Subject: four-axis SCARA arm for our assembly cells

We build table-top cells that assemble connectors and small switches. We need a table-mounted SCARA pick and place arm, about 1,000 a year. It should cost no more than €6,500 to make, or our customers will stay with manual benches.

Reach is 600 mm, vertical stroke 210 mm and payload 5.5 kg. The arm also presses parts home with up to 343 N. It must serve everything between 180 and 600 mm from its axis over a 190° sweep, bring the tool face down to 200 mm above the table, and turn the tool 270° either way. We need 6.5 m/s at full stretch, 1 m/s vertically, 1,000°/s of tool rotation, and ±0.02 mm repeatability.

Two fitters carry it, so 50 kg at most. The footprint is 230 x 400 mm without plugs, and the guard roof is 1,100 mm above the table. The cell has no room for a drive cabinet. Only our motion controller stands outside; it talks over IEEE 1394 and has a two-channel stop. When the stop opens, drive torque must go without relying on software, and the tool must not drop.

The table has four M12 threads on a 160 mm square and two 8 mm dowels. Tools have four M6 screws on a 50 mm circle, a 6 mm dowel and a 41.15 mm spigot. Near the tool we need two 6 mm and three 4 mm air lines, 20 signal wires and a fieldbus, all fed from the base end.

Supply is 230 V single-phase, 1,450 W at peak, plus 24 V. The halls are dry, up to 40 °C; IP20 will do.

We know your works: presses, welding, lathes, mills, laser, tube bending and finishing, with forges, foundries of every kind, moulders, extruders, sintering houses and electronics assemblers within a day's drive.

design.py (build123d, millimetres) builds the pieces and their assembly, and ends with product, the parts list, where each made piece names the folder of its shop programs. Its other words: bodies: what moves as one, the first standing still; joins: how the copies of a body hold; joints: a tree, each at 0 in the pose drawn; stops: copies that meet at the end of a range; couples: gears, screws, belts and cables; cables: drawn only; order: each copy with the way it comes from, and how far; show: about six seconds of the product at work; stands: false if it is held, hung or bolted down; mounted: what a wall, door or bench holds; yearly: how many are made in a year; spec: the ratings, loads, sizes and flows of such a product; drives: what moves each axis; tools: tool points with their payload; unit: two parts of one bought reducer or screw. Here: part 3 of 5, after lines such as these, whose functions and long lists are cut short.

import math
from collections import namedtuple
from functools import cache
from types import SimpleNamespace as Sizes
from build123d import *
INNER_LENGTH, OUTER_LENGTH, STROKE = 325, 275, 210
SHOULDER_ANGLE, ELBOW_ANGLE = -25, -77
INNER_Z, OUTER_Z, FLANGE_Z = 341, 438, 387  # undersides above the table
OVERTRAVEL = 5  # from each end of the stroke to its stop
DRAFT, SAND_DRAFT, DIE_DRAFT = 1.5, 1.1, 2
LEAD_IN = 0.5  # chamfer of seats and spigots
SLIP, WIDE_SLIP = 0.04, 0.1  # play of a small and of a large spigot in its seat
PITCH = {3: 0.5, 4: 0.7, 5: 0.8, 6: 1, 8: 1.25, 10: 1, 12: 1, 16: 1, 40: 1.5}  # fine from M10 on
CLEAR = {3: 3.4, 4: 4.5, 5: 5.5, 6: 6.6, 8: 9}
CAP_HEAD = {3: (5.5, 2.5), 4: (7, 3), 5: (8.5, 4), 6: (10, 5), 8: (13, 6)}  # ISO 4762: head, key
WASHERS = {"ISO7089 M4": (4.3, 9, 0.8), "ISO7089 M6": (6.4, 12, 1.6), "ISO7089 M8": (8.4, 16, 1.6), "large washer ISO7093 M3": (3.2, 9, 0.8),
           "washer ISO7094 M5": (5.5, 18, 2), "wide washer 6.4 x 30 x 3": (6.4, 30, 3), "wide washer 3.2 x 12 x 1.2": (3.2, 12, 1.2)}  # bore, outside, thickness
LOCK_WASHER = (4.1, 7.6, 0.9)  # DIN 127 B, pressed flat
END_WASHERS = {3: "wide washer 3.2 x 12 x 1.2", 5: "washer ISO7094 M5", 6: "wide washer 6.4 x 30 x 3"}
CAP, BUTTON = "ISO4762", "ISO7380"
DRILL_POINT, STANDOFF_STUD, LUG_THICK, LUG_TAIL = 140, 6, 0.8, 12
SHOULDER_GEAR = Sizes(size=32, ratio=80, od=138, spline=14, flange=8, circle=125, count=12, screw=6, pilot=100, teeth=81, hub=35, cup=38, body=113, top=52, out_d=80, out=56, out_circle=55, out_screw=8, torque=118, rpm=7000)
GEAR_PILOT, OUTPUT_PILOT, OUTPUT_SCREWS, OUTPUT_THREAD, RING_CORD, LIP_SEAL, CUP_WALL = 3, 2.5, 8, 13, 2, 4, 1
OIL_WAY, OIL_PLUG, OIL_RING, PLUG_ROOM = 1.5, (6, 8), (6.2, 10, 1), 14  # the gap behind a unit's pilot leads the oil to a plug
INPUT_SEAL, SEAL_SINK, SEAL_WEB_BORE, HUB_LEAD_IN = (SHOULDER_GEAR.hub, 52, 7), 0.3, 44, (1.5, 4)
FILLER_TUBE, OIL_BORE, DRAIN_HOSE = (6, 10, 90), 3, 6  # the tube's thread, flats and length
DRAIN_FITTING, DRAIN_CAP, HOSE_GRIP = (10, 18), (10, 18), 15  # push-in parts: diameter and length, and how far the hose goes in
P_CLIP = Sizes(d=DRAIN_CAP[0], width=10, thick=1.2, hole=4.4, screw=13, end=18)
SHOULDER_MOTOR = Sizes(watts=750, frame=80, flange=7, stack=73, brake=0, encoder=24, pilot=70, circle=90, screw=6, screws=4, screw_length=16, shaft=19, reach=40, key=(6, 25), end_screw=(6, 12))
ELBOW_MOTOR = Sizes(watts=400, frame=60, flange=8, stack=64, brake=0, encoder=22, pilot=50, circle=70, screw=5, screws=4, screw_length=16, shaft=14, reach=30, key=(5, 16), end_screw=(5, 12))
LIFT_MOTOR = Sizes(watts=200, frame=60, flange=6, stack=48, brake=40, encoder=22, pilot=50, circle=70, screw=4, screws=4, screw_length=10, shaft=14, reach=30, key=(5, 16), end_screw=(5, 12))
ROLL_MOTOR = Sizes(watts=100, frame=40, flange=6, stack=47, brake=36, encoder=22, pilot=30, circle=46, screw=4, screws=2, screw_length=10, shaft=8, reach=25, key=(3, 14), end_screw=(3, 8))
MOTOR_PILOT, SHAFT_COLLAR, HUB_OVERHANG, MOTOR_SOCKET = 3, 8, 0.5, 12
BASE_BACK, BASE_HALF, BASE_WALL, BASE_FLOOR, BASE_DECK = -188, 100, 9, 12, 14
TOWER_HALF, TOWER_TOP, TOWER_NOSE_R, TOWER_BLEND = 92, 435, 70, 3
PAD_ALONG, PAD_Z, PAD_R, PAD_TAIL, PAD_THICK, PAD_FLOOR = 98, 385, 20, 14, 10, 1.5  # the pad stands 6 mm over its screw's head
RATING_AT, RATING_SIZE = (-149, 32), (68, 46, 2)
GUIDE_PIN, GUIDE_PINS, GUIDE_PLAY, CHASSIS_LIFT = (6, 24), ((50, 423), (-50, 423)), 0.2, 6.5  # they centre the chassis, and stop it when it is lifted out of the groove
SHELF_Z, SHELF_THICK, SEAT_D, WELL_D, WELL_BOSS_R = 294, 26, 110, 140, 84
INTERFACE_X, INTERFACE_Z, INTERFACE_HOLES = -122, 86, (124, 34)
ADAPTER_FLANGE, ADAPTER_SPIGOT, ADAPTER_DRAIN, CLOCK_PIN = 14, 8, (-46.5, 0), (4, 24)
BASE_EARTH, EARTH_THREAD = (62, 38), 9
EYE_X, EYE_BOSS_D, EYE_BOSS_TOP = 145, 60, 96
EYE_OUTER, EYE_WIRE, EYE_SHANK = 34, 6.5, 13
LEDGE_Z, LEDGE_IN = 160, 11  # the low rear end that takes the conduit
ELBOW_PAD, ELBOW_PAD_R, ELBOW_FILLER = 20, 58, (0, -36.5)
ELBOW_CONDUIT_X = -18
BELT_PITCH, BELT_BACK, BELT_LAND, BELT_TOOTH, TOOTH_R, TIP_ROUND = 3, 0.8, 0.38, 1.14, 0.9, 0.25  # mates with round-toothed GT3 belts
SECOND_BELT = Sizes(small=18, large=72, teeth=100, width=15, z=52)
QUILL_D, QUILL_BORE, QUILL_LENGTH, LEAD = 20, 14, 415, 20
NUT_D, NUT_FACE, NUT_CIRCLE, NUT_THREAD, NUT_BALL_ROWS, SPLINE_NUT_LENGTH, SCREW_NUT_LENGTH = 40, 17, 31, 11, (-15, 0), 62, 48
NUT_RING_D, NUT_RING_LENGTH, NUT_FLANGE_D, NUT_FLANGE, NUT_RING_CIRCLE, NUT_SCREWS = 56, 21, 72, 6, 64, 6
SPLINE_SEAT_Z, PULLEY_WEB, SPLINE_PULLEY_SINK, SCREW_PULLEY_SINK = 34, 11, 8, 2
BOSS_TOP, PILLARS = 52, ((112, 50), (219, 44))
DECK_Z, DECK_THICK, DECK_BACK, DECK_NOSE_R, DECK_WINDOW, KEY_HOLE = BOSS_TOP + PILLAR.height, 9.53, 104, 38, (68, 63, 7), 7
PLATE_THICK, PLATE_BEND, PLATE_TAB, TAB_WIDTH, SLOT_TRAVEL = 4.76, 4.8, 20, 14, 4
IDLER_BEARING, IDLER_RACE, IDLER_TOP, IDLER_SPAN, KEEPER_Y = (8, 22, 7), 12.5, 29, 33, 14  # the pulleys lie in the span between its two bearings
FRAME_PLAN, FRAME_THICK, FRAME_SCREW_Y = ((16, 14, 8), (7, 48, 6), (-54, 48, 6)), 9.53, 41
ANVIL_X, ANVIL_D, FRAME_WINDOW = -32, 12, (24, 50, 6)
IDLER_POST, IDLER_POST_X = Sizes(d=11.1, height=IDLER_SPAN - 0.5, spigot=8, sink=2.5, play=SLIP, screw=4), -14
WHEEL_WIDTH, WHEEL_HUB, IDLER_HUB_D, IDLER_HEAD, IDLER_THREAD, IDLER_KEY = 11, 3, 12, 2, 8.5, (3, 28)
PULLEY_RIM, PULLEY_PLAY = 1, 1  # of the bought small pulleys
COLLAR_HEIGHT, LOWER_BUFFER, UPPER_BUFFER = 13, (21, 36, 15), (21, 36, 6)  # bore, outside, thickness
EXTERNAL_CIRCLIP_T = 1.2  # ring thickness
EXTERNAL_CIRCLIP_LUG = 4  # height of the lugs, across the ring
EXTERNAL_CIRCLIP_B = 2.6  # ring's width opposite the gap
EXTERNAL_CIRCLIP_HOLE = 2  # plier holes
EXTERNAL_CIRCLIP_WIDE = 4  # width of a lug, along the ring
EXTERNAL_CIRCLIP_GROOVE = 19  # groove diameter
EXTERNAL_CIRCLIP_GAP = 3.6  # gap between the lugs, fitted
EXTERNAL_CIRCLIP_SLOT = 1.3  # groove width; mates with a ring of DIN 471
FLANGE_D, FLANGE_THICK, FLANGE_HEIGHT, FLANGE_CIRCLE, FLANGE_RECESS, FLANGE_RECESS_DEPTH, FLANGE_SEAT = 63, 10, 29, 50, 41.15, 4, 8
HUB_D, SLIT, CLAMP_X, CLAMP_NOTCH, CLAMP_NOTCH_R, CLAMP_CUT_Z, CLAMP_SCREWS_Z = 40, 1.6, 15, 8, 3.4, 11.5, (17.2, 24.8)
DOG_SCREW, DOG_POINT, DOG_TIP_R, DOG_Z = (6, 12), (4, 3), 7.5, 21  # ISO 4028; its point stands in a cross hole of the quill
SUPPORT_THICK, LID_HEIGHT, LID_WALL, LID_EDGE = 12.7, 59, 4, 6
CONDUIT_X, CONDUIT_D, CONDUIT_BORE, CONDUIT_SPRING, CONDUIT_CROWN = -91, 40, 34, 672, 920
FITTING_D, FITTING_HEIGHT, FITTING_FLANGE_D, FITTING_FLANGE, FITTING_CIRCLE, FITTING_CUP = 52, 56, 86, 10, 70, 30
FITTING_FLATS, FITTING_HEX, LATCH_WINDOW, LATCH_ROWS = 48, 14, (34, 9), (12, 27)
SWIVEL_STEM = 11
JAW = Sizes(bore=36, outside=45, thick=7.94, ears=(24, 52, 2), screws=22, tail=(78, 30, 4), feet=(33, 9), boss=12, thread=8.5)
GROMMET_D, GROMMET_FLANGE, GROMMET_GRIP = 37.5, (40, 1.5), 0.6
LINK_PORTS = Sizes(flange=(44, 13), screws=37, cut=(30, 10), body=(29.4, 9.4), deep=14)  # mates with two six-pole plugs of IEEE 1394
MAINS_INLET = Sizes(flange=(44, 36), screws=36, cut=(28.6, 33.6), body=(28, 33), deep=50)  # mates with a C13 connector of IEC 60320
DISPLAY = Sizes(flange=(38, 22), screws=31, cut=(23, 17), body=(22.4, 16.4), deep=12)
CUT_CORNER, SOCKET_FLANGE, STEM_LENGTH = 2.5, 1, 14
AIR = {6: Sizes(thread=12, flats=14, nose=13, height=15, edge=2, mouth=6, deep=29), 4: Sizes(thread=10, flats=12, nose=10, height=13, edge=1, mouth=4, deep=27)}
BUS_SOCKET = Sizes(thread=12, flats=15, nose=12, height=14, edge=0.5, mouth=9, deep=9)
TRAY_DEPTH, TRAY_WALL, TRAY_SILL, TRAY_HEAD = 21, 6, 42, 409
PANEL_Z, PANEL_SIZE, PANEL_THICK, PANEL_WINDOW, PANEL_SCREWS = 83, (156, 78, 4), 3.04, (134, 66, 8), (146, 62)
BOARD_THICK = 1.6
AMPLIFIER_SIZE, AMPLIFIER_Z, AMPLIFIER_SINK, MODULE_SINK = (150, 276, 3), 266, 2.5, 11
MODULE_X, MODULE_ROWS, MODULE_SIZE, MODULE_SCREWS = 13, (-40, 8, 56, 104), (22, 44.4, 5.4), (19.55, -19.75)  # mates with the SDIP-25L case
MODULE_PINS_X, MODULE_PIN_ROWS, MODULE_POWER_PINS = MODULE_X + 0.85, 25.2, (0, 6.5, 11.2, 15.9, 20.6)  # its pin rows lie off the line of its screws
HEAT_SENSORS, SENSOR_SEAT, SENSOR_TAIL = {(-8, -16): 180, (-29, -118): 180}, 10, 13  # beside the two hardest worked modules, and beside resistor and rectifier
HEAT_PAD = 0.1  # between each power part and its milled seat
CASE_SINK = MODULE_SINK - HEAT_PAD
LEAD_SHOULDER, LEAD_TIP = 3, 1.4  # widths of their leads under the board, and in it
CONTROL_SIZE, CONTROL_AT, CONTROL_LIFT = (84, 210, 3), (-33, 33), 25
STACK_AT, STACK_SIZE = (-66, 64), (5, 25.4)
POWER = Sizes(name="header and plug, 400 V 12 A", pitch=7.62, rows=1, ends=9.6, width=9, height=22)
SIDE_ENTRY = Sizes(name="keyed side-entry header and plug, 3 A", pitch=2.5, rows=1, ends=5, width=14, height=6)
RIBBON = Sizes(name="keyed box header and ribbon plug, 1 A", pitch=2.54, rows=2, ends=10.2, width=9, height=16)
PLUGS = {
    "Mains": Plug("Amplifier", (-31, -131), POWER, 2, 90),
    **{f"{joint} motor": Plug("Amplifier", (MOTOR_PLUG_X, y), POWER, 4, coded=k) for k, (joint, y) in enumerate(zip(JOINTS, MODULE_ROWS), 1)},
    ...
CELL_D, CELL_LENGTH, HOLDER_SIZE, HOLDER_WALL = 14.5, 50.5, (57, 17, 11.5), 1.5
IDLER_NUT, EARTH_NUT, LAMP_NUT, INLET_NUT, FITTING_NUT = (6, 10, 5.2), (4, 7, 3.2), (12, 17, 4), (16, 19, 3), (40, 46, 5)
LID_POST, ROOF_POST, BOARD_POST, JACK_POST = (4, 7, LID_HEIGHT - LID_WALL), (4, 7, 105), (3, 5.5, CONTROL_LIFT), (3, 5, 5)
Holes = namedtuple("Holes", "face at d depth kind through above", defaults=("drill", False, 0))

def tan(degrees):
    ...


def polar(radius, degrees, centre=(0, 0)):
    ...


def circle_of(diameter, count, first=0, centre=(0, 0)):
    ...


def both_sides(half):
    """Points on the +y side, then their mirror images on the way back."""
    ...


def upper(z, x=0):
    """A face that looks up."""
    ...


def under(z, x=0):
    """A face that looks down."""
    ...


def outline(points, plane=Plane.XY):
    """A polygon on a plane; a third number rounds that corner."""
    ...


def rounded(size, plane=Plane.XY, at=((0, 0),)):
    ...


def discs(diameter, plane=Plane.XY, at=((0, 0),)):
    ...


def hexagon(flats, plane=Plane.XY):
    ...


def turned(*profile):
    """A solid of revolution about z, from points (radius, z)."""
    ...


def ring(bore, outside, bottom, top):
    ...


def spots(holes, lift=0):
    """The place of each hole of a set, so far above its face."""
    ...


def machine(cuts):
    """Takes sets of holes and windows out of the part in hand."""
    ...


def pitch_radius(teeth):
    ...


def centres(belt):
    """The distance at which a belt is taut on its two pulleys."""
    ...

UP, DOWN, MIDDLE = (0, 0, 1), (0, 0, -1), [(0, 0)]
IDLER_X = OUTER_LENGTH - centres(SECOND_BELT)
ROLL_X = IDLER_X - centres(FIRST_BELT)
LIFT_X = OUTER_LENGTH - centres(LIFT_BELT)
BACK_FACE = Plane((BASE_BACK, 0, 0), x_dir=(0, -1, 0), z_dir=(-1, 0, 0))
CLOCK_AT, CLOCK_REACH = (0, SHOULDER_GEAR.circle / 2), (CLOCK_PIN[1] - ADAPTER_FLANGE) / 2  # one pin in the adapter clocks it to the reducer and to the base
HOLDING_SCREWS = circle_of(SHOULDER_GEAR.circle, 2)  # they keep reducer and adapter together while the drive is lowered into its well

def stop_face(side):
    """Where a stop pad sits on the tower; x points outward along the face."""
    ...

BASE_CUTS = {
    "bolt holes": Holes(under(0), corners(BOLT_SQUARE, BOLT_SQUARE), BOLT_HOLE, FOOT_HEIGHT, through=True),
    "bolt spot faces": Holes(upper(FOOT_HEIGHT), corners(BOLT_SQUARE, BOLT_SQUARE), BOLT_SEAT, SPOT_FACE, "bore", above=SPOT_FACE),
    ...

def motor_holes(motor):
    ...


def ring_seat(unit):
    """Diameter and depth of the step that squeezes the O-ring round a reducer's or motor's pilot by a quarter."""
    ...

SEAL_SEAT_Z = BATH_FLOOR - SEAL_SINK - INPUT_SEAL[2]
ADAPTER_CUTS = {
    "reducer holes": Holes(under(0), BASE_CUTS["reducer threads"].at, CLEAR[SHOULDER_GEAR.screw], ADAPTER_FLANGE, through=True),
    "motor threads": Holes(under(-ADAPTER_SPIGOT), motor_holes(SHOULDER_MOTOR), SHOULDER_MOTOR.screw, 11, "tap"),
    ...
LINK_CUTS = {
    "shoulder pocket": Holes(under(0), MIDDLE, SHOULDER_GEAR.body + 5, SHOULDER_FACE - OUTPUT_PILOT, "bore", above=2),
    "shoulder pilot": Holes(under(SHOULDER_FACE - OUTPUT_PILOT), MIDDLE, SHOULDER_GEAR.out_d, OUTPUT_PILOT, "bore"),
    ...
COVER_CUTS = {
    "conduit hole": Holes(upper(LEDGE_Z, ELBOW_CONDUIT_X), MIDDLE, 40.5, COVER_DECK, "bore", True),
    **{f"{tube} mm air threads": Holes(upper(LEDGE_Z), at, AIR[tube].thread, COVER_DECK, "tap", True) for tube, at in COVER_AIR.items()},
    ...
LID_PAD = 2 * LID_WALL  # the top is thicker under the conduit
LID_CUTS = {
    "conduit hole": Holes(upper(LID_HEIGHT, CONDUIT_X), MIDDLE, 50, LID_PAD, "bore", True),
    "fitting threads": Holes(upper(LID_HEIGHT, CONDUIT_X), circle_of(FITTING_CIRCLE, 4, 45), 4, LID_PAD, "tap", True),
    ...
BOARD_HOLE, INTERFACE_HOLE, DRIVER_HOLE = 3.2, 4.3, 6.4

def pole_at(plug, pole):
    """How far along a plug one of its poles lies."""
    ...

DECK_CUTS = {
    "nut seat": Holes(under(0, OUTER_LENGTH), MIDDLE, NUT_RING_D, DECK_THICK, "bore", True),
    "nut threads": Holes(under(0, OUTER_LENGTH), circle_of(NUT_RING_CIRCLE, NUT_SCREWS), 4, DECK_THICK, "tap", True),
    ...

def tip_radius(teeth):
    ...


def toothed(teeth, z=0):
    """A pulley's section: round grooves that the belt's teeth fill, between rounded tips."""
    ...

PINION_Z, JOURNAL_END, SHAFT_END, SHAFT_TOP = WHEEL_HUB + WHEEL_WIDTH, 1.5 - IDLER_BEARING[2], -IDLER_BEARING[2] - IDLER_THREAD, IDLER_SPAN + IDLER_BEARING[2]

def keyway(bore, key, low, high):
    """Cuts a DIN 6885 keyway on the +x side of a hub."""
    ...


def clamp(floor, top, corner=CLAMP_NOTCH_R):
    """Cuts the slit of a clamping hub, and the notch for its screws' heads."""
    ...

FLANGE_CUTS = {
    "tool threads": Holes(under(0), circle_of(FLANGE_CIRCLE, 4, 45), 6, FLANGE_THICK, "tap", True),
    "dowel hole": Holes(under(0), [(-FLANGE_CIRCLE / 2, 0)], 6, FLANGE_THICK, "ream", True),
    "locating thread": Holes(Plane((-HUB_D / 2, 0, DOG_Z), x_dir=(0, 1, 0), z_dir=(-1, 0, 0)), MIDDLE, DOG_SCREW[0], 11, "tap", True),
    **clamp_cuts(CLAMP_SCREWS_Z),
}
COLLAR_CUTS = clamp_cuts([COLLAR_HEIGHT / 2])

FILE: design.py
def make_tool_flange():
    r, hub, bore, recess = FLANGE_D / 2, HUB_D / 2, QUILL_D / 2, FLANGE_RECESS / 2
    with BuildPart() as flange:
        add(turned((recess + LEAD_IN, 0), (r - 1, 0), (r, 1), (r, FLANGE_THICK - 1), (r - 1, FLANGE_THICK), (hub, FLANGE_THICK), (hub, FLANGE_HEIGHT - LEAD_IN), (hub - LEAD_IN, FLANGE_HEIGHT),
                   (bore + LEAD_IN, FLANGE_HEIGHT), (bore, FLANGE_HEIGHT - LEAD_IN), (bore, FLANGE_SEAT), (QUILL_BORE / 2, FLANGE_SEAT),
                   (QUILL_BORE / 2, FLANGE_RECESS_DEPTH), (recess, FLANGE_RECESS_DEPTH), (recess, LEAD_IN)))
        with Locations((0, 0, CLAMP_CUT_Z)):  # a saw cut half way across frees the two jaws
            Box(r, FLANGE_D, SLIT, align=(Align.MIN, Align.CENTER, Align.MIN), mode=Mode.SUBTRACT)
        clamp(CLAMP_CUT_Z + SLIT, FLANGE_HEIGHT)
        machine(FLANGE_CUTS)
    return flange.part


def make_stop_collar():
    """It bears on the quill's circlip with the square upper edge of its bore"""
    with BuildPart() as collar:
        add(ring(QUILL_D, HUB_D, 0, COLLAR_HEIGHT))
        chamfer([e for e in collar.edges().filter_by(GeomType.CIRCLE) if e.radius > QUILL_D / 2 + 1 or e.center().Z < 1], LEAD_IN)
        clamp(0, COLLAR_HEIGHT, corner=0.1)
        machine(COLLAR_CUTS)
    return collar.part


# ================================================================ bought drives
def gear_holes(gear):
    return circle_of(gear.circle, gear.count, 180 / gear.count)


def raceway(gear, play=0):
    """The square track of a reducer's crossed rollers."""
    half = (gear.top - LIP_SEAL - gear.cup - 1.5) / 2
    return turned(*circle_of(2 * (half - play), 4, 0, (gear.out_d / 2 + 0.25, gear.cup + 1 + half)))


def make_circular_spline(gear):
    bore, pilot, rim = gear.teeth / 2, (gear.pilot - SLIP) / 2, gear.od / 2
    with BuildPart() as spline:
        add(turned((bore, -GEAR_PILOT), (pilot - LEAD_IN, -GEAR_PILOT), (pilot, LEAD_IN - GEAR_PILOT), (pilot, 0), (rim, 0), (rim, gear.spline), (bore, gear.spline)))
        extrude(discs(CLEAR[gear.screw], at=gear_holes(gear)), gear.spline, mode=Mode.SUBTRACT)
        if gear is SHOULDER_GEAR:
            extrude(discs(CLEAR[4], at=HOLDING_SCREWS), gear.spline, mode=Mode.SUBTRACT)
            extrude(discs(CLOCK_PIN[0] + WIDE_SLIP, at=[CLOCK_AT]), gear.spline, mode=Mode.SUBTRACT)
    return spline.part


def make_bearing_housing(gear):
    rim, body, room, bore, face, seal = gear.od / 2, gear.body / 2, gear.teeth / 2 + 2, gear.out_d / 2 + 0.5, gear.spline + gear.flange, gear.top - LIP_SEAL
    with BuildPart() as housing:
        add(turned((room, gear.spline), (rim, gear.spline), (rim, face), (body, face), (body, gear.top - 1), (body - 1, gear.top), (bore + LIP_SEAL, gear.top),
                   (bore + LIP_SEAL, seal), (bore, seal), (bore, gear.cup + 0.5), (room, gear.cup + 0.5)))
        add(raceway(gear), mode=Mode.SUBTRACT)
        extrude(discs(CLEAR[gear.screw], at=gear_holes(gear)), face, mode=Mode.SUBTRACT)
        if gear is SHOULDER_GEAR:
            extrude(discs(CLEAR[4], at=HOLDING_SCREWS), face, mode=Mode.SUBTRACT)
    return housing.part


def make_crossed_rollers(gear):
    return raceway(gear, SLIP)


def make_lip_seal(gear):
    shaft, seat, low = gear.out_d / 2, gear.out_d / 2 + 0.5 + LIP_SEAL, gear.top - LIP_SEAL
    return turned((seat, low), (seat, gear.top), (shaft + 1, gear.top), (shaft, low + 1), (shaft + 1.2, low + 0.5), (shaft + 1.8, gear.top - 1), (seat - 1, gear.top - 1), (seat - 1, low))


def make_input_seal():
    """Origin in its air side; the open side with the garter spring faces the oil."""
    shaft, outside, width = INPUT_SEAL
    r, room = shaft / 2, (outside - shaft) / 2
    case = [(0.93, 0), (1, 0.1), (1, 0.9), (0.93, 1), (0.76, 1), (0.72, 0.95), (0.72, 0.28)]
    lip = [(0.3, 0.28), (0.25, 0.42), (0.3, 0.56), (0.3, 0.76), (0.36, 0.8), (0.36, 0.88), (0.3, 0.95), (0.23, 0.95), (0, 0.72), (0.205, 0.28), (0.22, 0)]
    with BuildPart() as seal:
        add(turned(*[(r + a * room, b * width) for a, b in case], *[(r + a * width, b * width) for a, b in lip]))
        with Locations((0, 0, 0.66 * width)):
            Torus(r + 0.34 * width, 0.07 * width)
    return seal.part


def output_cuts(gear):
    return {"threads": Holes(upper(gear.out), circle_of(gear.out_circle, OUTPUT_SCREWS), gear.out_screw, OUTPUT_THREAD),
            "oil thread": Holes(upper(gear.out), MIDDLE, OIL_PLUG[0], gear.out - gear.cup, through=True)}


def make_output_flange(gear):
    r = (gear.out_d - SLIP) / 2
    with BuildPart() as flange:
        add(turned((0, gear.cup), (r, gear.cup), (r, gear.out - LEAD_IN), (r - LEAD_IN, gear.out), (0, gear.out)))
        add(raceway(gear), mode=Mode.SUBTRACT)
        machine(output_cuts(gear))
    return flange.part


def make_flexspline(gear):
    r, hub, bore, floor = gear.teeth / 2 - 0.2, gear.teeth / 3, OIL_PLUG[0], gear.cup - 1
    return turned((bore, gear.cup), (hub, gear.cup), (hub, floor), (r, floor, 3), (r, 0), (r - CUP_WALL, 0), (r - CUP_WALL, floor - CUP_WALL, 2), (hub, floor - CUP_WALL), (hub, floor - 4), (bore, floor - 4))


def make_wave_generator(gear, motor, face):
    """The cam with its thin ball bearing; face is where the motor's mounting face lies."""
    r, bore, low, high, ball = gear.teeth / 2 - 0.25 - CUP_WALL, (motor.shaft + SLIP) / 2, face + SHAFT_COLLAR, face + motor.reach + HUB_OVERHANG, gear.teeth / 14
    hub, (nose, taper) = gear.hub / 2, HUB_LEAD_IN
    with BuildPart() as cam:
        add(turned((bore, low + LEAD_IN), (bore + LEAD_IN, low), (hub - nose, low), (hub, low + taper), (hub, 1), (r, 1), (r, gear.spline - 1),
                   (r - LEAD_IN, gear.spline - LEAD_IN), (hub, gear.spline - LEAD_IN), (hub, high), (bore, high)))
        add(ring(2 * r - 2.8 * ball, 2 * r - 1.2 * ball, gear.spline / 2 + 0.5, gear.spline), mode=Mode.SUBTRACT)
        with Locations(*[(x, y, gear.spline / 2) for x, y in circle_of(2 * (r - ball), 23, 5)]):
            Sphere(ball / 2)
        keyway(motor.shaft, motor.key, low, high)
    return cam.part


def key_face(shaft, key, z):
    """The floor of a DIN 6885 key seat on the +x side of a shaft."""
    return Plane((shaft / 2 - 0.6 * key[0], 0, z), x_dir=UP, z_dir=(1, 0, 0))


def motor_key_face(motor):
    return key_face(motor.shaft, motor.key, (SHAFT_COLLAR + motor.reach) / 2)


def make_key(width, length):
    with BuildPart() as key:
        with BuildSketch():
            SlotOverall(length, width)
        extrude(amount=width)
    return key.part


def motor_ends(motor):
    """Where the stator, the brake and the encoder end behind the mounting face."""
    stator = -motor.flange - motor.stack
    return {"power": stator, "brake": stator - motor.brake, "encoder": stator - motor.brake - motor.encoder}


def motor_socket(motor, which):
    return Vector(-motor.frame / 2 - 4, -6.2 if which == "encoder" else 6.2, motor_ends(motor)[which] + 9)


def motor_barrel(motor, which, length):
    """A length of a motor's body, its corners relieved for the screws, with its keyed socket."""
    across = motor.circle - CAP_HEAD[motor.screw][0] - 1.2
    with BuildPart() as barrel:
        with BuildSketch(upper(motor_ends(motor)[which])):
            Rectangle(motor.frame, motor.frame)
            Rectangle(across, across, rotation=45, mode=Mode.INTERSECT)
        extrude(amount=length)
        with Locations(motor_socket(motor, which) + Vector(4, 0, 0)):
            Box(MOTOR_SOCKET + 8, MOTOR_SOCKET, MOTOR_SOCKET)
    return barrel.part


def make_stator(motor):
    end = motor_ends(motor)["power"]
    with BuildPart() as stator:
        with BuildSketch():
            Rectangle(motor.frame, motor.frame)
            Circle(motor.circle / 2 + motor.screw + 0.5, mode=Mode.INTERSECT)
            with Locations(*motor_holes(motor)):
                Circle(CLEAR[motor.screw] / 2, mode=Mode.SUBTRACT)
        extrude(amount=-motor.flange)
        extrude(discs(motor.pilot - SLIP), MOTOR_PILOT)
        chamfer(stator.edges().group_by(Axis.Z)[-1], LEAD_IN)
        add(motor_barrel(motor, "power", motor.stack))
        add(ring(0, motor.frame / 2 + 1, end + 10, -motor.flange - 6), mode=Mode.SUBTRACT)
        Hole(motor.shaft / 2 + SLIP)
    return stator.part


def make_rotor(motor):
    ends, r = motor_ends(motor), motor.shaft / 2
    with BuildPart() as rotor:
        add(turned((0, ends["encoder"] + 8), (r, ends["encoder"] + 8), (r, motor.reach - LEAD_IN), (r - LEAD_IN, motor.reach), (0, motor.reach)))
        add(ring(0, motor.frame / 2, ends["power"] + 10.1, -motor.flange - 6.1))
        add(ring(0, motor.shaft + 5, MOTOR_PILOT + 0.5, SHAFT_COLLAR))
        add(motor_key_face(motor).location * make_key(*motor.key), mode=Mode.SUBTRACT)
        add(ring(0, motor.end_screw[0], motor.reach - motor.end_screw[1], motor.reach), mode=Mode.SUBTRACT)
    return rotor.part


def make_brake(motor):
    with BuildPart() as brake:
        add(motor_barrel(motor, "brake", motor.brake))
        add(ring(0, motor.shaft + 2 * SLIP, motor_ends(motor)["brake"], 0), mode=Mode.SUBTRACT)
    return brake.part


def make_encoder(motor):
    with BuildPart() as encoder:
        add(motor_barrel(motor, "encoder", motor.encoder))
        chamfer(encoder.edges().group_by(Axis.Z)[0], 2)
        add(ring(0, motor.shaft + 1, motor_ends(motor)["encoder"] + 7, 0), mode=Mode.SUBTRACT)
    return encoder.part


def make_o_ring(unit):
    with BuildPart() as seal:
        Torus((unit.pilot + RING_CORD) / 2, RING_CORD / 2)
    return seal.part


QUILL_FOOT = FLANGE_Z - OUTER_Z + FLANGE_SEAT
BUFFER_Z = DECK_Z - NUT_FACE + SCREW_NUT_LENGTH + STROKE + OVERTRAVEL - QUILL_FOOT  # up the quill
CIRCLIP_Z = BUFFER_Z + LOWER_BUFFER[2] + COLLAR_HEIGHT


def make_quill():
    """The hollow shaft with a helical ball groove and two straight ones, which all run out of its upper end; origin at its lower end."""
    r, plain = QUILL_D / 2, FLANGE_HEIGHT - FLANGE_SEAT + 3
    with BuildPart() as turn:
        with BuildLine():
            Helix(LEAD, LEAD, r + 0.6)
        with BuildSketch(Plane.XZ):
            with Locations((r + 0.6, 0)):
                Circle(1.7)
        sweep(is_frenet=True)
    with BuildPart() as quill:
        add(ring(QUILL_BORE, QUILL_D, 0, QUILL_LENGTH))
        chamfer(quill.edges().filter_by(GeomType.CIRCLE), LEAD_IN)
        add([Pos(0, 0, z) * Rot(0, 0, 90) * turn.part for z in range(plain, QUILL_LENGTH + 2, LEAD)], mode=Mode.SUBTRACT)
        extrude(discs(4, upper(plain - 2), circle_of(QUILL_D + 1.2, 2, 90)), QUILL_LENGTH, mode=Mode.SUBTRACT)
        add(ring(EXTERNAL_CIRCLIP_GROOVE, QUILL_D + 1, CIRCLIP_Z, CIRCLIP_Z + EXTERNAL_CIRCLIP_SLOT), mode=Mode.SUBTRACT)
        extrude(discs(DOG_POINT[0] + SLIP, Plane.YZ, [(0, DOG_Z - FLANGE_SEAT)]), -r, mode=Mode.SUBTRACT)
    return quill.part


def make_external_circlip_ring():
    inner = EXTERNAL_CIRCLIP_GROOVE / 2  # it sits on the groove's floor
    across = EXTERNAL_CIRCLIP_GAP / 2 + EXTERNAL_CIRCLIP_WIDE / 2  # from the middle to a plier hole
    with BuildPart() as ring:
        with BuildSketch() as flat:
            with Locations((0, 0.2 * EXTERNAL_CIRCLIP_B)):
                Circle(inner + 0.8 * EXTERNAL_CIRCLIP_B)  # off centre: the ring thins towards its lugs
            with Locations((-across, -0.6 * inner), (across, -0.6 * inner)):
                Rectangle(EXTERNAL_CIRCLIP_WIDE, inner + EXTERNAL_CIRCLIP_LUG, align=(Align.CENTER, Align.MAX))
            Circle(inner + EXTERNAL_CIRCLIP_LUG, mode=Mode.INTERSECT)
            Circle(inner, mode=Mode.SUBTRACT)
            Rectangle(EXTERNAL_CIRCLIP_GAP, inner + 2 * EXTERNAL_CIRCLIP_LUG, align=(Align.CENTER, Align.MAX), mode=Mode.SUBTRACT)
            fillet(flat.vertices(), 0.15 * EXTERNAL_CIRCLIP_B)
            down = math.sqrt((inner + EXTERNAL_CIRCLIP_LUG - EXTERNAL_CIRCLIP_HOLE) ** 2 - across**2)
            with Locations((-across, -down), (across, -down)):
                Circle(EXTERNAL_CIRCLIP_HOLE / 2, mode=Mode.SUBTRACT)  # for the pliers
        extrude(amount=EXTERNAL_CIRCLIP_T)
    return ring.part


NUT_HOLES = Holes(upper(NUT_FACE), circle_of(NUT_CIRCLE, NUT_SCREWS), 4, NUT_THREAD)


def make_quill_nut(length):
    """Origin in the seating face of its support ring, in which it turns on two rows of balls."""
    with BuildPart() as nut:
        add(ring(QUILL_D + 2 * SLIP, NUT_D - SLIP, NUT_FACE - length, NUT_FACE))
        chamfer(nut.edges().filter_by(GeomType.CIRCLE), LEAD_IN)
        with Locations(*[(0, 0, z) for z in NUT_BALL_ROWS]):
            Torus(NUT_D / 2 + 1, 2.4)
        machine({"threads": NUT_HOLES})
    return nut.part


def make_nut_ring():
    with BuildPart() as support:
        add(ring(NUT_D + SLIP, NUT_RING_D - SLIP, -NUT_RING_LENGTH, 0))
        chamfer(support.edges().group_by(Axis.Z)[0], LEAD_IN)
        add(ring(NUT_D + SLIP, NUT_FLANGE_D, 0, NUT_FLANGE))
        with Locations(*[(0, 0, z) for z in NUT_BALL_ROWS]):
            Torus(NUT_D / 2 + 1, 2.4 + SLIP, mode=Mode.SUBTRACT)
        extrude(discs(CLEAR[4], at=DECK_CUTS["nut threads"].at), NUT_FLANGE, mode=Mode.SUBTRACT)
    return support.part


def small_pulley(belt, middle, shaft, key, hub, low, high):
    """Flanged on both sides of its belt, with a keyed hub from low to high."""
    half = (belt.width + PULLEY_PLAY) / 2
    with BuildPart() as pulley:
        extrude(toothed(belt.small, middle - half), 2 * half)
        for z in (middle + half, middle - half - PULLEY_RIM):
            extrude(discs(2 * round(tip_radius(belt.small)) + 5, upper(z)), PULLEY_RIM)
        extrude(discs(hub, upper(low)), high - low)
        Hole((shaft + SLIP) / 2)
        keyway(shaft, key, low, high)
    return pulley.part


def make_motor_pulley(belt, motor, face):
    """Origin in the motor's face, which lies at that height in the link. The end screw draws its hub against the shaft's collar."""
    return small_pulley(belt, face - belt.z, motor.shaft, motor.key, 1.75 * motor.shaft, SHAFT_COLLAR, motor.reach + HUB_OVERHANG)


def make_idler_pinion():
    return small_pulley(SECOND_BELT, SECOND_BELT.z - IDLER_TOP, IDLER_BEARING[0], IDLER_KEY, IDLER_HUB_D, PINION_Z, IDLER_SPAN)


def make_belt(belt):
    """Round its small pulley at the origin and its large one along x. The teeth that lie in the pulleys aren't drawn"""
    span, small, large = centres(belt), pitch_radius(belt.small), pitch_radius(belt.large)
    slant = math.degrees(math.asin((large - small) / span))
    with BuildPart() as loop:
        with BuildSketch():
            for out, mode in ((BELT_BACK, Mode.ADD), (-BELT_LAND, Mode.SUBTRACT)):
                (ax, ay), (bx, by) = polar(small + out, 90 + slant), polar(large + out, 90 + slant, (span, 0))
                with BuildLine():
                    ThreePointArc((ax, ay), (-small - out, 0), (ax, -ay))
                    ThreePointArc((bx, by), (span + large + out, 0), (bx, -by))
                    for way in (1, -1):
                        Line((ax, way * ay), (bx, way * by))
                make_face(mode=mode)
            run = range(3 * BELT_PITCH, int(span * math.cos(math.radians(slant))) - 3 * BELT_PITCH, BELT_PITCH)
            with Locations(*both_sides([polar(along, slant, polar(small - BELT_LAND - BELT_TOOTH + TOOTH_R, 90 + slant)) for along in run])):
                Circle(TOOTH_R)
        extrude(amount=belt.width / 2, both=True)
    return loop.part


def make_bearing_ring(inner):
    bore, outside, width = IDLER_BEARING
    with BuildPart() as race:
        add(ring(bore, IDLER_RACE, 0, width) if inner else ring(IDLER_RACE + 2 * SLIP, outside, 0, width))
        chamfer(race.edges().filter_by(GeomType.CIRCLE), 0.3)
    return race.part


# ================================================================ bought fasteners
@cache
def make_screw(standard, d, length):
    r, tip = d / 2, 0.12 * d
    with BuildPart() as screw:
        add(turned((0, -length), (r - tip, -length), (r, tip - length), (r, 0), (0, 0)))
        if standard == CAP:
            top, key = d, CAP_HEAD[d][1]
            add(turned((0, 0), (CAP_HEAD[d][0] / 2, 0), (CAP_HEAD[d][0] / 2, top, d / 10), (0, top)))
        else:
            top, key = 0.55 * d, r + 0.5
            with BuildSketch(Plane.XZ):
                with BuildLine():
                    rim = Polyline((0.4 * d, top), (0, top), (0, 0), (0.95 * d, 0), (0.95 * d, 0.08 * d))
                    RadiusArc(rim @ 0, rim @ 1, 1.1 * d)
                make_face()
            revolve(axis=Axis.Z)
        extrude(hexagon(key, upper(top)), 0.4 * d, dir=DOWN, mode=Mode.SUBTRACT)
    return screw.part


def make_dog_screw():
    (d, length), (dog, point) = DOG_SCREW, DOG_POINT
    with BuildPart() as screw:
        add(turned((0, -length), (dog / 2, -length), (dog / 2, point - length), (d / 2, point + 1 - length), (d / 2, 0), (0, 0)))
        extrude(hexagon(d / 2), d / 2, dir=DOWN, mode=Mode.SUBTRACT)
    return screw.part


def make_flat_ring(bore, outside, thick):
    return ring(bore, outside, 0, thick)


def make_lock_washer():
    _, outside, thick = LOCK_WASHER
    with BuildPart() as washer:
        add(make_flat_ring(*LOCK_WASHER))
        with Locations(Location((outside / 2, 0, thick / 2), (30, 0, 0))):
            Box(outside / 2, 0.3, 4 * thick, mode=Mode.SUBTRACT)
    return washer.part


def make_dowel(d, length):
    with BuildPart() as dowel:
        extrude(discs(d), length)
        chamfer(dowel.edges().filter_by(GeomType.CIRCLE), d / 10)
    return dowel.part


def make_nut(d, flats, height):
    with BuildPart() as nut:
        extrude(hexagon(flats), height)
        add(turned((d / 2, 0), (flats / 2 - 0.1, 0), (flats / 2 + height, height / 2), (flats / 2 - 0.1, height), (d / 2, height)), mode=Mode.INTERSECT)
    return nut.part


def make_standoff(d, flats, height):
    with BuildPart() as standoff:
        extrude(hexagon(flats), height)
        extrude(discs(d), -STANDOFF_STUD)
        extrude(discs(d, upper(height)), -min(2 * d, height - 1), mode=Mode.SUBTRACT)
    return standoff.part


def make_eye_bolt():
    with BuildPart() as eye:
        add(turned((0, -EYE_SHANK), (3.2, -EYE_SHANK), (4, 1 - EYE_SHANK), (4, 0), (10, 0), (10, 2.5), (5, 6), (0, 6)))
        with Locations((0, 0, EYE_OUTER / 2 + 1)):
            Torus((EYE_OUTER - EYE_WIRE) / 2, EYE_WIRE / 2, rotation=(90, 0, 0))
    return eye.part


# ================================================================ bought fittings and electrics
def make_filler_tube():
    with BuildPart() as tube:
        add(make_standoff(*FILLER_TUBE))
        Hole(OIL_BORE / 2)
    return tube.part


def push_in_body(d, length):
    """The hose goes in from +z. The release collar is drawn as part of the body"""
    return turned((0, 0), (d / 2, 0), (d / 2, length, 0.6), (DRAIN_HOSE / 2, length), (DRAIN_HOSE / 2, length - HOSE_GRIP), (0, length - HOSE_GRIP))


def make_drain_fitting():
    with BuildPart() as fitting:
        add(push_in_body(*DRAIN_FITTING))
        extrude(discs(OIL_PLUG[0]), -STANDOFF_STUD)
        extrude(hexagon(OIL_BORE), DRAIN_FITTING[1], both=True, mode=Mode.SUBTRACT)
    return fitting.part


def make_drain_cap():
    return push_in_body(*DRAIN_CAP)


def make_p_clip():
    """Origin under its screw, drawn closed; what it holds lies along y."""
    r, thick = P_CLIP.d / 2 + P_CLIP.thick, P_CLIP.thick
    with BuildPart() as clip:
        with BuildSketch(Plane.XZ):
            with Locations((-P_CLIP.screw, 0)):
                Rectangle(P_CLIP.end, 2 * thick, align=Align.MIN)
            with Locations((-P_CLIP.screw, r)):
                Circle(r)
                Circle(r - thick, mode=Mode.SUBTRACT)
        extrude(amount=P_CLIP.width / 2, both=True)
        fillet(clip.edges().filter_by(Axis.Z).group_by(Axis.X)[-1], 0.4 * P_CLIP.width)
        Hole(P_CLIP.hole / 2)
    return clip.part


def make_swivel_collar():
    """The turning part of both conduit fittings. Two rows of latches hold it in the conduit's grooves."""
    r, cup, top, (width, height) = FITTING_D / 2, CONDUIT_D / 2 + 0.3, FITTING_HEIGHT - FITTING_HEX, LATCH_WINDOW
    with BuildPart() as windows:
        for k, down in enumerate(LATCH_ROWS):
            with Locations(Pos(0, 0, top - down) * Rot(0, 0, 45 + 90 * k)):
                Box(FITTING_D + 2, width, height)
        add(ring(0, FITTING_D - 3, 0, top), mode=Mode.SUBTRACT)
    with BuildPart() as collar:
        add(turned((0, 0), (r - 1, 0), (r, 1), (r, top, 2), (cup, top), (cup, top - FITTING_CUP), (0, top - FITTING_CUP)))
        Hole(CONDUIT_BORE / 2)
        add(windows.part, mode=Mode.SUBTRACT)
        for k, down in enumerate(LATCH_ROWS):
            with Locations((0, 0, top - down)):
                with PolarLocations(r - 1, 2, 75 + 90 * k):
                    Box(4, 5, height - 2)
    return collar.part


def make_flange_fitting():
    bore, r = CONDUIT_BORE / 2, FITTING_FLANGE_D / 2
    with BuildPart() as fitting:
        add(turned((bore + 5, 0), (r, 0), (r, FITTING_FLANGE, 2), (bore, FITTING_FLANGE), (bore, 7)))
        extrude(hexagon(FITTING_FLATS, upper(FITTING_FLANGE)), FITTING_HEX)
        Hole(bore)
        extrude(discs(CLEAR[4], at=LID_CUTS["fitting threads"].at), FITTING_FLANGE, mode=Mode.SUBTRACT)
    return fitting.part


def make_swivel_fitting():
    with BuildPart() as fitting:
        extrude(hexagon(FITTING_FLATS), FITTING_FLANGE + FITTING_HEX)
        extrude(discs(FITTING_NUT[0]), -SWIVEL_STEM)
        Hole(CONDUIT_BORE / 2)
    return fitting.part


def make_bulkhead(part):
    """A round panel part: a threaded stem behind the wall, a hexagon on it and a hollow nose."""
    with BuildPart() as body:
        add(turned((0, -STEM_LENGTH), (part.thread / 2, -STEM_LENGTH), (part.thread / 2, 0), (0, 0)))
        add(turned((0, 0), (part.nose / 2, 0), (part.nose / 2, part.height, part.edge), (0, part.height)))
        if part.flats:
            extrude(hexagon(part.flats), 4)
        if part.mouth:
            extrude(discs(part.mouth, upper(part.height)), -part.deep, mode=Mode.SUBTRACT)
    return body.part


def make_socket(socket):
    """A flanged connector, or the display, that goes into its cut-out from outside."""
    width, height = socket.body

    def mouth(x, y, bevel, at):
        return outline([(at[0] + way * u, at[1] + v) for way in (1, -1) for u, v in ((x, -y), (x, y - bevel), (x - bevel, y))[::way]], upper(SOCKET_FLANGE))

    with BuildPart() as body:
        extrude(rounded((*socket.flange, 1.5)), SOCKET_FLANGE)
        extrude(rounded((width, height, CUT_CORNER)), -socket.deep)
        extrude(discs(3.2, at=circle_of(socket.screws, 2)), SOCKET_FLANGE, mode=Mode.SUBTRACT)
        if socket is DISPLAY:
            extrude(rounded((width, height, 1)), 2 * SOCKET_FLANGE)
        elif socket is LINK_PORTS:
            for at in circle_of(width / 2, 2):
                extrude(mouth(5.5, 2.7, 1.5, at), 10, dir=DOWN, mode=Mode.SUBTRACT)
        elif socket is MAINS_INLET:  # three pins in its mouth, and the fuse drawer under it
            extrude(mouth(12.2, 8.2, 4.5, (0, 6)), 17, dir=DOWN, mode=Mode.SUBTRACT)
            extrude(rounded((2, 4, 0.3), upper(-1), [(-7, 4), (7, 4), (0, 8)]), -16)
            extrude(rounded((width - 2, 9, 1), at=[(0, -10)]), 2 * SOCKET_FLANGE)
        else:
            for inset, mode in ((1.2, Mode.ADD), (1.8, Mode.SUBTRACT)):
                x, y = width / 2 - inset, height / 2 - inset
                extrude(outline([(x, y, 2), (-x, y, 2), (1.4 - x, -y, 2), (x - 1.4, -y, 2)], upper(SOCKET_FLANGE)), 6, dir=UP, mode=mode)
    return body.part


def make_plug(name):
    """A board header and the keyed plug that pulls out of it, drawn as one"""
    plug, kind = PLUGS[name], PLUGS[name].kind
    with BuildPart() as body:
        extrude(rounded((kind.width, 2 * pole_at(plug, 1) + kind.ends, 0.5)), kind.height)
        with Locations((0, 0, kind.height) if kind is SIDE_ENTRY else (kind.width / 2, pole_at(plug, plug.coded) if plug.coded else 0, kind.height / 2)):
            Box(2, 3, kind.height / 2)
    return body.part

def make_power_module():
    """Origin in the face that lies on the chassis, on the line of its screws; two rows of pins reach the board."""
    width, length, thick = MODULE_SIZE
    middle = (MODULE_PINS_X - MODULE_X, 0)
    with BuildPart() as module:
        extrude(rounded((width, length, 1)), thick)
        extrude(rounded((MODULE_PIN_ROWS, length - 2, 0.2), upper(thick / 2), [middle]), 0.5)
        extrude(rounded((0.6, length - 2, 0.2), upper(thick / 2), circle_of(MODULE_PIN_ROWS, 2, 0, middle)), CASE_SINK - AMPLIFIER_SINK - thick / 2)
        extrude(discs(3.2, at=[(0, y) for y in MODULE_SCREWS]), thick, mode=Mode.SUBTRACT)
    return module.part


def make_flat_case(case):
    """A braking resistor or the rectifier. Origin at its screw, in the insulated face that lies on the chassis; its leads are bent up and go through the board as far as their shoulders."""
    length, width, thick = case.size
    with BuildPart() as body:
        extrude(rounded((length, width, 0.5), at=[(case.middle, 0)]), thick)
        Hole(3.6 / 2)
        extrude(rounded((6, 1.2, 0.2), upper(thick / 2), both_sides([(case.reach - 3, y) for y in case.leads])), 0.6)
        for wide, beyond in ((LEAD_SHOULDER, 0), (LEAD_TIP, BOARD_THICK + 1)):
            extrude(rounded((0.6, wide, 0.2), upper(thick / 2), both_sides([(case.reach, y) for y in case.leads])), CASE_SINK - AMPLIFIER_SINK - thick / 2 + beyond)
    return body.part


def make_heat_pad(size, middle=0, screws=(0,)):
    """A die-cut pad of the size of a power part's case."""
    with BuildPart() as pad:
        extrude(rounded((*size[:2], 3), at=[(middle, 0)]), HEAT_PAD)
        extrude(discs(CLEAR[3], at=[(0, y) for y in screws]), HEAT_PAD, mode=Mode.SUBTRACT)
    return pad.part


def make_heat_sensor():
    """A thermistor potted in the barrel of a ring lug, which points along x."""
    with BuildPart() as sensor:
        extrude(discs(7), LUG_THICK)
        extrude(rounded((SENSOR_TAIL, 4, 0.5), at=[(SENSOR_TAIL / 2, 0)]), LUG_THICK)
        extrude(rounded((7, 4, 0.5), at=[(SENSOR_TAIL - 3.5, 0)]), 3)
        Hole(BOARD_HOLE / 2)
    return sensor.part


def make_stack_connector():
    """The header, and the socket that comes off with the control board, drawn as one"""
    with BuildPart() as stack:
        extrude(rounded((*STACK_SIZE, 0.5)), CONTROL_LIFT)
    return stack.part


CELL_SEAT = Plane((-CELL_LENGTH / 2, 0, HOLDER_WALL + CELL_D / 2), x_dir=(0, 1, 0), z_dir=(1, 0, 0))


def make_cell():
    return turned((0, 0), (CELL_D / 2, 0, 0.5), (CELL_D / 2, CELL_LENGTH - 1, 0.5), (2.5, CELL_LENGTH - 1), (2.5, CELL_LENGTH), (0, CELL_LENGTH))


def make_cell_holder():
    with BuildPart() as holder:
        extrude(rounded((*HOLDER_SIZE[:2], 1)), HOLDER_SIZE[2])
        extrude(discs(CELL_D, CELL_SEAT), CELL_LENGTH, mode=Mode.SUBTRACT)
    return holder.part


def make_earth_lug():
    with BuildPart() as lug:
        extrude(discs(8), LUG_THICK)
        extrude(rounded((4, LUG_TAIL, 0.5), at=[(0, -LUG_TAIL / 2)]), LUG_THICK)
        extrude(rounded((4, 5, 0.5), at=[(0, 2.5 - LUG_TAIL)]), 4)
        Hole(4.3 / 2)
    return lug.part


# ================================================================ where everything sits
ORIGIN = Location()
INNER = Pos(0, 0, INNER_Z) * Rot(0, 0, SHOULDER_ANGLE)
OUTER = INNER * Pos(INNER_LENGTH, 0, OUTER_Z - INNER_Z) * Rot(0, 0, ELBOW_ANGLE)
SUPPORT, LID = Pos(0, 0, TOWER_TOP), Pos(0, 0, TOWER_TOP + SUPPORT_THICK)
EYE = INNER * Pos(EYE_X, 0, EYE_BOSS_TOP)
SHOULDER_GAP, ELBOW_GAP = -ADAPTER_FLANGE - ADAPTER_SPIGOT, -ELBOW_PAD  # from each reducer's face back to its motor's
SHOULDER_UNIT, ELBOW_UNIT = Pos(0, 0, SHELF_Z + ADAPTER_FLANGE), OUTER * under(0).location
SHOULDER_OUTPUT, ELBOW_OUTPUT = SHOULDER_UNIT * Rot(0, 0, SHOULDER_ANGLE), ELBOW_UNIT * Rot(0, 0, ELBOW_ANGLE)
ROLL_SEAT, LIFT_SEAT = OUTER * Pos(ROLL_X, 0, BOSS_TOP), OUTER * Pos(LIFT_X, 0, DECK_Z - PLATE_THICK) * Rot(0, 0, 180)
MOTORS = {
    "Shoulder": (SHOULDER_MOTOR, SHOULDER_UNIT * Pos(0, 0, SHOULDER_GAP)),
    "Elbow": (ELBOW_MOTOR, ELBOW_UNIT * Pos(0, 0, ELBOW_GAP)),
    "Lift": (LIFT_MOTOR, OUTER * under(DECK_Z, LIFT_X).location),
    "Roll": (ROLL_MOTOR, ROLL_SEAT * Rot(0, 0, -90) * under(PLATE_THICK).location),
}
DECK, IDLER = OUTER * Pos(0, 0, DECK_Z), OUTER * Pos(IDLER_X, 0, IDLER_TOP)
IDLER_RINGS = [IDLER * Pos(0, 0, z) for z in (-IDLER_BEARING[2], IDLER_SPAN)]
FRAME, BRIDGE = IDLER * Pos(0, 0, -FRAME_THICK), IDLER * Pos(0, 0, IDLER_POST.height)
SPLINE_NUT, SCREW_NUT = OUTER * upper(SPLINE_SEAT_Z, OUTER_LENGTH).location, OUTER * under(DECK_Z, OUTER_LENGTH).location
SPLINE_PULLEY, SCREW_PULLEY = SPLINE_NUT * Pos(0, 0, NUT_FACE - SPLINE_PULLEY_SINK), SCREW_NUT * Pos(0, 0, NUT_FACE - SCREW_PULLEY_SINK)
FLANGE = OUTER * Pos(OUTER_LENGTH, 0, FLANGE_Z - OUTER_Z)
QUILL = FLANGE * Pos(0, 0, FLANGE_SEAT)
COLLAR = QUILL * Pos(0, 0, CIRCLIP_Z - COLLAR_HEIGHT)
CHASSIS = BACK_FACE.location
PANEL_SEAT = CHASSIS * Pos(0, PANEL_Z, TRAY_DEPTH)
AMPLIFIER = CHASSIS * Pos(0, AMPLIFIER_Z, AMPLIFIER_SINK) * Rot(0, 180, 0)
CONTROL = AMPLIFIER * Pos(*CONTROL_AT, BOARD_THICK + CONTROL_LIFT)
INTERFACE = CHASSIS * Pos(0, INTERFACE_Z, BASE_BACK - INTERFACE_X)
BOARDS = {"Amplifier": AMPLIFIER, "Control": CONTROL, "Interface": INTERFACE}
BASE_MOUTH = Vector(CONDUIT_X, 0, LID.position.Z + LID_HEIGHT + FITTING_FLANGE + FITTING_HEIGHT)
ARM_MOUTH = (OUTER * Pos(ELBOW_CONDUIT_X, 0, LEDGE_Z + FITTING_FLANGE + FITTING_HEIGHT)).position
ALONG_ARCH = Vector(ARM_MOUTH.X - BASE_MOUTH.X, ARM_MOUTH.Y).normalized()
ACROSS_ARCH = ALONG_ARCH.cross(Vector(UP))
ARCH_ANGLE = math.degrees(math.atan2(ALONG_ARCH.Y, ALONG_ARCH.X))
CLAMPS = [LID * under(LID_HEIGHT - LID_PAD, CONDUIT_X).location, OUTER * COVER_CUTS["clamp threads"].face.location]
BASE_GRIP, ARM_GRIP = ((clamp * Pos(0, 0, JAW.thick + GROMMET_FLANGE[1])).position for clamp in CLAMPS)  # where the lines leave the grommets
ARM_GROMMET = Pos(ARM_GRIP) * Rot(0, 0, SHOULDER_ANGLE + ELBOW_ANGLE)
BASE_GROMMET = Pos(BASE_GRIP) * Rot(0, 0, 2 * ARCH_ANGLE - SHOULDER_ANGLE - ELBOW_ANGLE)  # the arch mirrors the lines, and its holes are symmetric
ADAPTER, FILLER = Pos(0, 0, SHELF_Z), SHOULDER_OUTPUT * Pos(0, 0, SHOULDER_GEAR.out)
DRAIN_CLIP = spots(BASE_CUTS["clip thread"])[0] * Rot(0, 0, 90)

IVORY, HOOD_IVORY, BLUE, AMBER, CHARCOAL = "#c9c3bb paint", "#cfcbc6 plastic", "#232f4d", "#c2b38f plastic", "#303236"
CASTING, ALLOY, SHEET = "aluminium A356", "aluminium 6061-T6", "steel DC01"
QUILL_SET = f"ball screw spline {QUILL_D} x {LEAD}, hollow, {QUILL_LENGTH} long, both nuts in support bearings and on transfer sleeves"
BASE_SWIVEL, ARM_SWIVEL = f"flanged swivel fitting for corrugated conduit of {CONDUIT_D} outside", f"swivel fitting for corrugated conduit of {CONDUIT_D} outside, M40x1.5"
Item = namedtuple("Item", "body at entry size", defaults=(None,))


def on(frame, holes, lift=0):
    return [frame * place for place in spots(holes, lift)]


def over(frame, points, z):
    return [frame * Pos(x, y, z) for x, y in points]


def behind_panel(*points, z=0):
    return [place * Rot(0, 180, 0) for place in over(PANEL_SEAT, points, -z)]


def under_amplifier(screws, sink=CASE_SINK):
    return [AMPLIFIER * Pos(x, y, AMPLIFIER_SINK - sink) * Rot(0, 0, turn) for (x, y), turn in screws.items()]


def thread(d, start, end, male=True):
    return {"male": male, "d": d, "pitch": PITCH[d], "from": [0, 0, start], "to": [0, 0, end]}


def tapped(holes):
    return [{**thread(holes.d, 0, 0, False), "from": list(mouth.position), "to": list(end.position)} for mouth, end in zip(spots(holes), spots(holes, -holes.depth))]


def made(body, at, folder, material, finish, **more):
    return Item(body, at, {"folder": folder, "material": material, "finish": finish, **more})


def bought(body, at, name, material, finish, grams, **more):
    return Item(body, at, {"bought": name, "material": material, "finish": finish, "grams": grams, **more})


def screws(body, at, standard, d, length):
    return Item(body, at, {"bought": f"{standard} M{d}x{length}", "finish": "zinc steel" if standard == BUTTON else "blackened steel"}, (standard, d, length))


def washers(body, at, name):
    return Item(body, at, {"bought": name, "material": "steel", "finish": "zinc steel"}, WASHERS[name])


def posts(body, at, size):
    d, flats, height = size
    name = f"hexagon spacer M{d} x {height:g} with a stud of {STANDOFF_STUD}, {flats} across flats"
    return Item(body, at, {"bought": name, "material": "steel", "finish": "zinc steel", "threads": [thread(d, 0, -STANDOFF_STUD), thread(d, height, max(height - 2 * d, 1), False)]})


def bulkheads(body, at, name, part, material, finish, grams):
    return bought(body, at, name, material, finish, grams, threads=[thread(part.thread, 0, -STEM_LENGTH)])


def earth_lug(body, at):
    return bought(body, at, "crimp ring terminal M4, toothed, 1.5 mm2", "copper", "nickel", 1)


def parallel_key(body, at, size):
    width, length = size
    return bought(body, at, f"parallel key DIN6885 A {width} x {width} x {length}, steel C45", "steel", "bright steel", round(0.00785 * width**2 * (length - 0.2 * width), 1))


def dowels(at, size):
    return Item("base", at, {"bought": "ISO2338 {}x{}".format(*size)})


def small_pulleys(body, at, belt, bore, material, grams):
    name = f"flanged timing pulley GT3, pitch 3 mm, {belt.small} teeth, bore {bore} with keyway"
    return bought(body, at, name, material, "blackened steel" if material == "steel" else material, grams)


def plugs():
    items = {}
    for name, (board, at, kind, poles, turn, coded) in PLUGS.items():
        title = f"{kind.name}, {poles} poles at {kind.pitch}" + (f", coded at pole {coded}" if coded else "")
        finish = "#3f9b4f plastic" if kind is POWER else "grey plastic" if kind is RIBBON else "white plastic"
        items[f"{name} plug"] = bought("base", [BOARDS[board] * Pos(*at, BOARD_THICK) * Rot(0, 0, turn)], title, "PA6", finish, round(poles * kind.pitch**2 / 22, 1))
    return items


def plugs_of(board):
    return [f"{name} plug" for name, plug in PLUGS.items() if plug.board == board]


def servo(joint, body, grams, extra=""):
    """The parts of one axis's motor, the screws in its flange, and what holds a cam or pulley on its shaft."""
    motor, place = MOTORS[joint]
    name = f"AC servo motor {motor.watts} W 200 V, frame {motor.frame}, with absolute encoder{extra}"
    rotor, (d, length), end = f"{joint.lower()} rotor", motor.end_screw, place * Pos(0, 0, motor.reach + HUB_OVERHANG)
    return {
        f"{joint} stator": bought(body, [place], name, "steel", "black paint", grams[0]),
        f"{joint} rotor": bought(rotor, [place], name, "steel", "bright steel", grams[1], threads=[thread(d, motor.reach, motor.reach - length, False)]),
        f"{joint} encoder": bought(body, [place], name, "PBT-GF30", "#8c1c1c plastic", grams[2]),
        **({f"{joint} brake": bought(body, [place], name, "steel", "dark grey paint", grams[3])} if motor.brake else {}),
        f"{joint} motor screw": screws(body, [place * Pos(x, y) * under(-motor.flange).location for x, y in motor_holes(motor)], CAP, motor.screw, motor.screw_length),
        f"{joint} key": parallel_key(rotor, [place * motor_key_face(motor).location], motor.key),
        f"{joint} end washer": washers(rotor, [end], END_WASHERS[d]),
        f"{joint} end screw": screws(rotor, [end * Pos(0, 0, WASHERS[END_WASHERS[d]][2])], CAP, d, length),
    }


def reducer(joint, gear, fixed, unit, turning, output, grams):
    """The parts of one strain wave unit, and the O-ring round its pilot."""
    name = f"strain wave reducer unit {gear.size}, {gear.ratio} to 1, {gear.torque} N m, oil bath, {gear.rpm} rpm, with crossed roller bearing"
    return {
        f"{joint} circular spline": bought(fixed, [unit], name, "cast iron", "grey steel", grams[0]),
        f"{joint} bearing housing": bought(fixed, [unit], name, "bearing steel", "blackened steel", grams[1]),
        f"{joint} crossed rollers": bought(fixed, [unit], name, "bearing steel", "chrome", grams[2]),
        f"{joint} lip seal": bought(fixed, [unit], name, "rubber NBR", "black rubber", 5),
        f"{joint} output flange": bought(turning, [output], name, "bearing steel", "bright steel", grams[3], threads=[one for holes in output_cuts(gear).values() for one in tapped(holes)]),
        f"{joint} flexspline": bought(turning, [output], name, "alloy steel", "bright steel", grams[4]),
        f"{joint} wave generator": bought(f"{joint.lower()} rotor", [unit], name, "bearing steel", "bright steel", grams[5]),
        f"{joint} O-ring": Item(fixed, [unit * Pos(0, 0, -ring_seat(gear)[1] / 2)], {"bought": f"ORING {gear.pilot}x{RING_CORD}"}),
    }


def sealing_rings(body, at):
    return bought(body, at, "flat sealing ring DIN 7603 6 x 10 x 1, copper, for M6", "copper", "copper", 0.4)


def oil_plugs(joint, body, ports):
    return {f"{joint} plug seal": sealing_rings(body, ports), f"{joint} oil plug": screws(body, [at * Pos(0, 0, OIL_RING[2]) for at in ports], CAP, *OIL_PLUG)}


def heat_pads(at, size):
    return bought("base", at, "phase-change thermal pad {:g} x {:g} x {:g}, die-cut, 4 W/mK".format(*size[:2], HEAT_PAD), "silicone", "grey rubber", round(0.002 * size[0] * size[1] * HEAT_PAD, 2))


def user_ports(end, body, frame, cuts, socket, contacts):
    """The user's air, signal and fieldbus ports at one end of the harness."""
    window = cuts["user socket"]
    return {
        f"{end} 6 mm air union": bulkheads(body, on(frame, cuts["6 mm air threads"]), "push-in bulkhead union for 6 mm tube, M12x1", AIR[6], "brass", "#1f7fb0 plastic", 18),
        f"{end} 4 mm air union": bulkheads(body, on(frame, cuts["4 mm air threads"]), "push-in bulkhead union for 4 mm tube, M10x1", AIR[4], "brass", "nickel", 11),
        f"{end} fieldbus socket": bulkheads(body, on(frame, cuts["fieldbus thread"]), "M12 panel socket, 5 poles, 60 V 4 A", BUS_SOCKET, "brass", "nickel", 14),
        f"{end} user socket": bought(body, on(frame, window), f"D-sub panel socket with crimp contacts, {contacts} poles, 1 A", "steel", "nickel", 12),
        f"{end} jack post": posts(body, on(frame, cuts["user socket threads"], SOCKET_FLANGE), JACK_POST),
    }


def earth_point(name, body, frame, cuts, turn):
    """Each terminal lies under a screw of its own, on a seat that is left bare of paint."""
    seats = [seat * Rot(0, 0, turn) for seat in on(frame, cuts["earth thread"])]
    return {f"{name} earth lug": earth_lug(body, seats), f"{name} earth screw": screws(body, [seat * Pos(0, 0, LUG_THICK) for seat in seats], CAP, 4, EARTH_THREAD - 1)}


WASHER = WASHERS["ISO7089 M4"][2]
JACK_LENGTH, IDLER_JACK_LENGTH = 12, 20
MODULES = dict.fromkeys([(MODULE_X, y) for y in MODULE_ROWS], 0)
HARNESS_ENDS = ("base", "outer link")
STUD_LUG, STUD_NUT = EARTH_NUT[2] + LUG_THICK, PANEL_THICK + LOCK_WASHER[2] + EARTH_NUT[2]  # from the panel's inner face to the top of the lug, and of the fixed outer nut
ANVIL_BACK = ANVIL_X - ANVIL_D / 2 - (FRAME_THICK / 2 + 1.5) * tan(DIE_DRAFT)
# Every screw, set screw and nut of the drives and stops goes in with medium threadlocker.
ITEMS = {
    # base and shoulder
    "Base": made("base", [ORIGIN], "base", CASTING, IVORY),
    "Stop pad": made("base", [stop_face(side).location for side in (1, -1)], "stop_pad", "TPU", AMBER),
    "Stop pad screw": screws("base", [stop_face(side).offset(PAD_FLOOR).location for side in (1, -1)], BUTTON, 4, 10),
    "Rating plate": made("base", [Plane((RATING_AT[0], BASE_HALF, RATING_AT[1]), x_dir=(-1, 0, 0), z_dir=(0, 1, 0)).location], "rating_plate", "aluminium 5052-H32", "#eef0f4 paint"),
    "Guide pin": dowels(on(ORIGIN, BASE_CUTS["guide pin seats"], -GUIDE_PIN[1] / 2), GUIDE_PIN),
    **earth_point("Base", "base", ORIGIN, BASE_CUTS, -90),
    "Motor adapter": made("base", [ADAPTER], "motor_adapter", ALLOY, "aluminium"),
    "Clocking pin": dowels(over(ORIGIN, [CLOCK_AT], SHELF_Z - CLOCK_REACH), CLOCK_PIN),
    **servo("Shoulder", "base", (1500, 620, 130), " and shaft seal"),
    **reducer("Shoulder", SHOULDER_GEAR, "base", SHOULDER_UNIT, "inner link", SHOULDER_OUTPUT, (900, 1250, 60, 550, 175, 265)),
    # The shoulder holds 35 cm3 of gear oil, up to the middle of the wave generator's balls; the end washer, bedded in sealant, closes the keyway.
    # It is filled through the tube under the harness lid. The clear drain hose, taken from its clip, empties it outside the hatch, and held up shows the level.
    "Input seal": bought("base", [ADAPTER * Pos(0, 0, SEAL_SEAT_Z)], "rotary shaft seal {} x {} x {}, type A, FKM".format(*INPUT_SEAL), "rubber FKM", "#4a2f24 rubber", 18),
    "Filler tube seal": sealing_rings("inner link", [FILLER]),
    "Filler tube": bought("inner link", [FILLER * Pos(0, 0, OIL_RING[2])], "lubrication extension tube M{0} x {2}, {1} across flats".format(*FILLER_TUBE), "steel", "zinc steel", 55,
                          threads=posts("inner link", [], FILLER_TUBE).entry["threads"]),
    **oil_plugs("Shoulder", "inner link", [FILLER * Pos(0, 0, OIL_RING[2] + FILLER_TUBE[2])]),
    "Drain fitting": bought("base", on(ADAPTER, ADAPTER_CUTS["drain thread"]), f"push-in fitting M6, {DRAIN_HOSE} mm tube, straight, inner hexagon, FKM seals", "brass", "nickel", 8,
                            threads=[thread(OIL_PLUG[0], 0, -STANDOFF_STUD)]),
    "Drain cap": bought("base", [DRAIN_CLIP * Pos(-P_CLIP.screw, DRAIN_CAP[1] / 2, P_CLIP.d / 2 + P_CLIP.thick) * Rot(90, 0, 0)], f"push-in end cap, {DRAIN_HOSE} mm tube, FKM seal", "brass", "nickel", 7),
    "Drain clip": bought("base", [DRAIN_CLIP], f"nylon P-clip {P_CLIP.d} mm, {P_CLIP.width} wide, M4, black", "PA6", "black plastic", 0.85, flexible=True),
    "Drain clip screw": screws("base", [DRAIN_CLIP * Pos(0, 0, 2 * P_CLIP.thick)], BUTTON, 4, 10),
    "Holding screw": screws("base", over(SHOULDER_UNIT, HOLDING_SCREWS, SHOULDER_GEAR.spline + SHOULDER_GEAR.flange), CAP, 4, 30),
    "Shoulder reducer screw": screws("base", over(SHOULDER_UNIT, gear_holes(SHOULDER_GEAR), SHOULDER_GEAR.spline + SHOULDER_GEAR.flange), CAP, SHOULDER_GEAR.screw, 50),
    # inner link
    "Inner link": made("inner link", [INNER], "inner_link", CASTING, IVORY),
    "Shoulder output washer": washers("inner link", on(INNER, LINK_CUTS["shoulder holes"]), "ISO7089 M8"),
    "Shoulder output screw": screws("inner link", on(INNER, LINK_CUTS["shoulder holes"], WASHERS["ISO7089 M8"][2]), CAP, SHOULDER_GEAR.out_screw, 25),
    "Elbow output washer": washers("inner link", on(INNER, LINK_CUTS["elbow holes"]), "ISO7089 M6"),
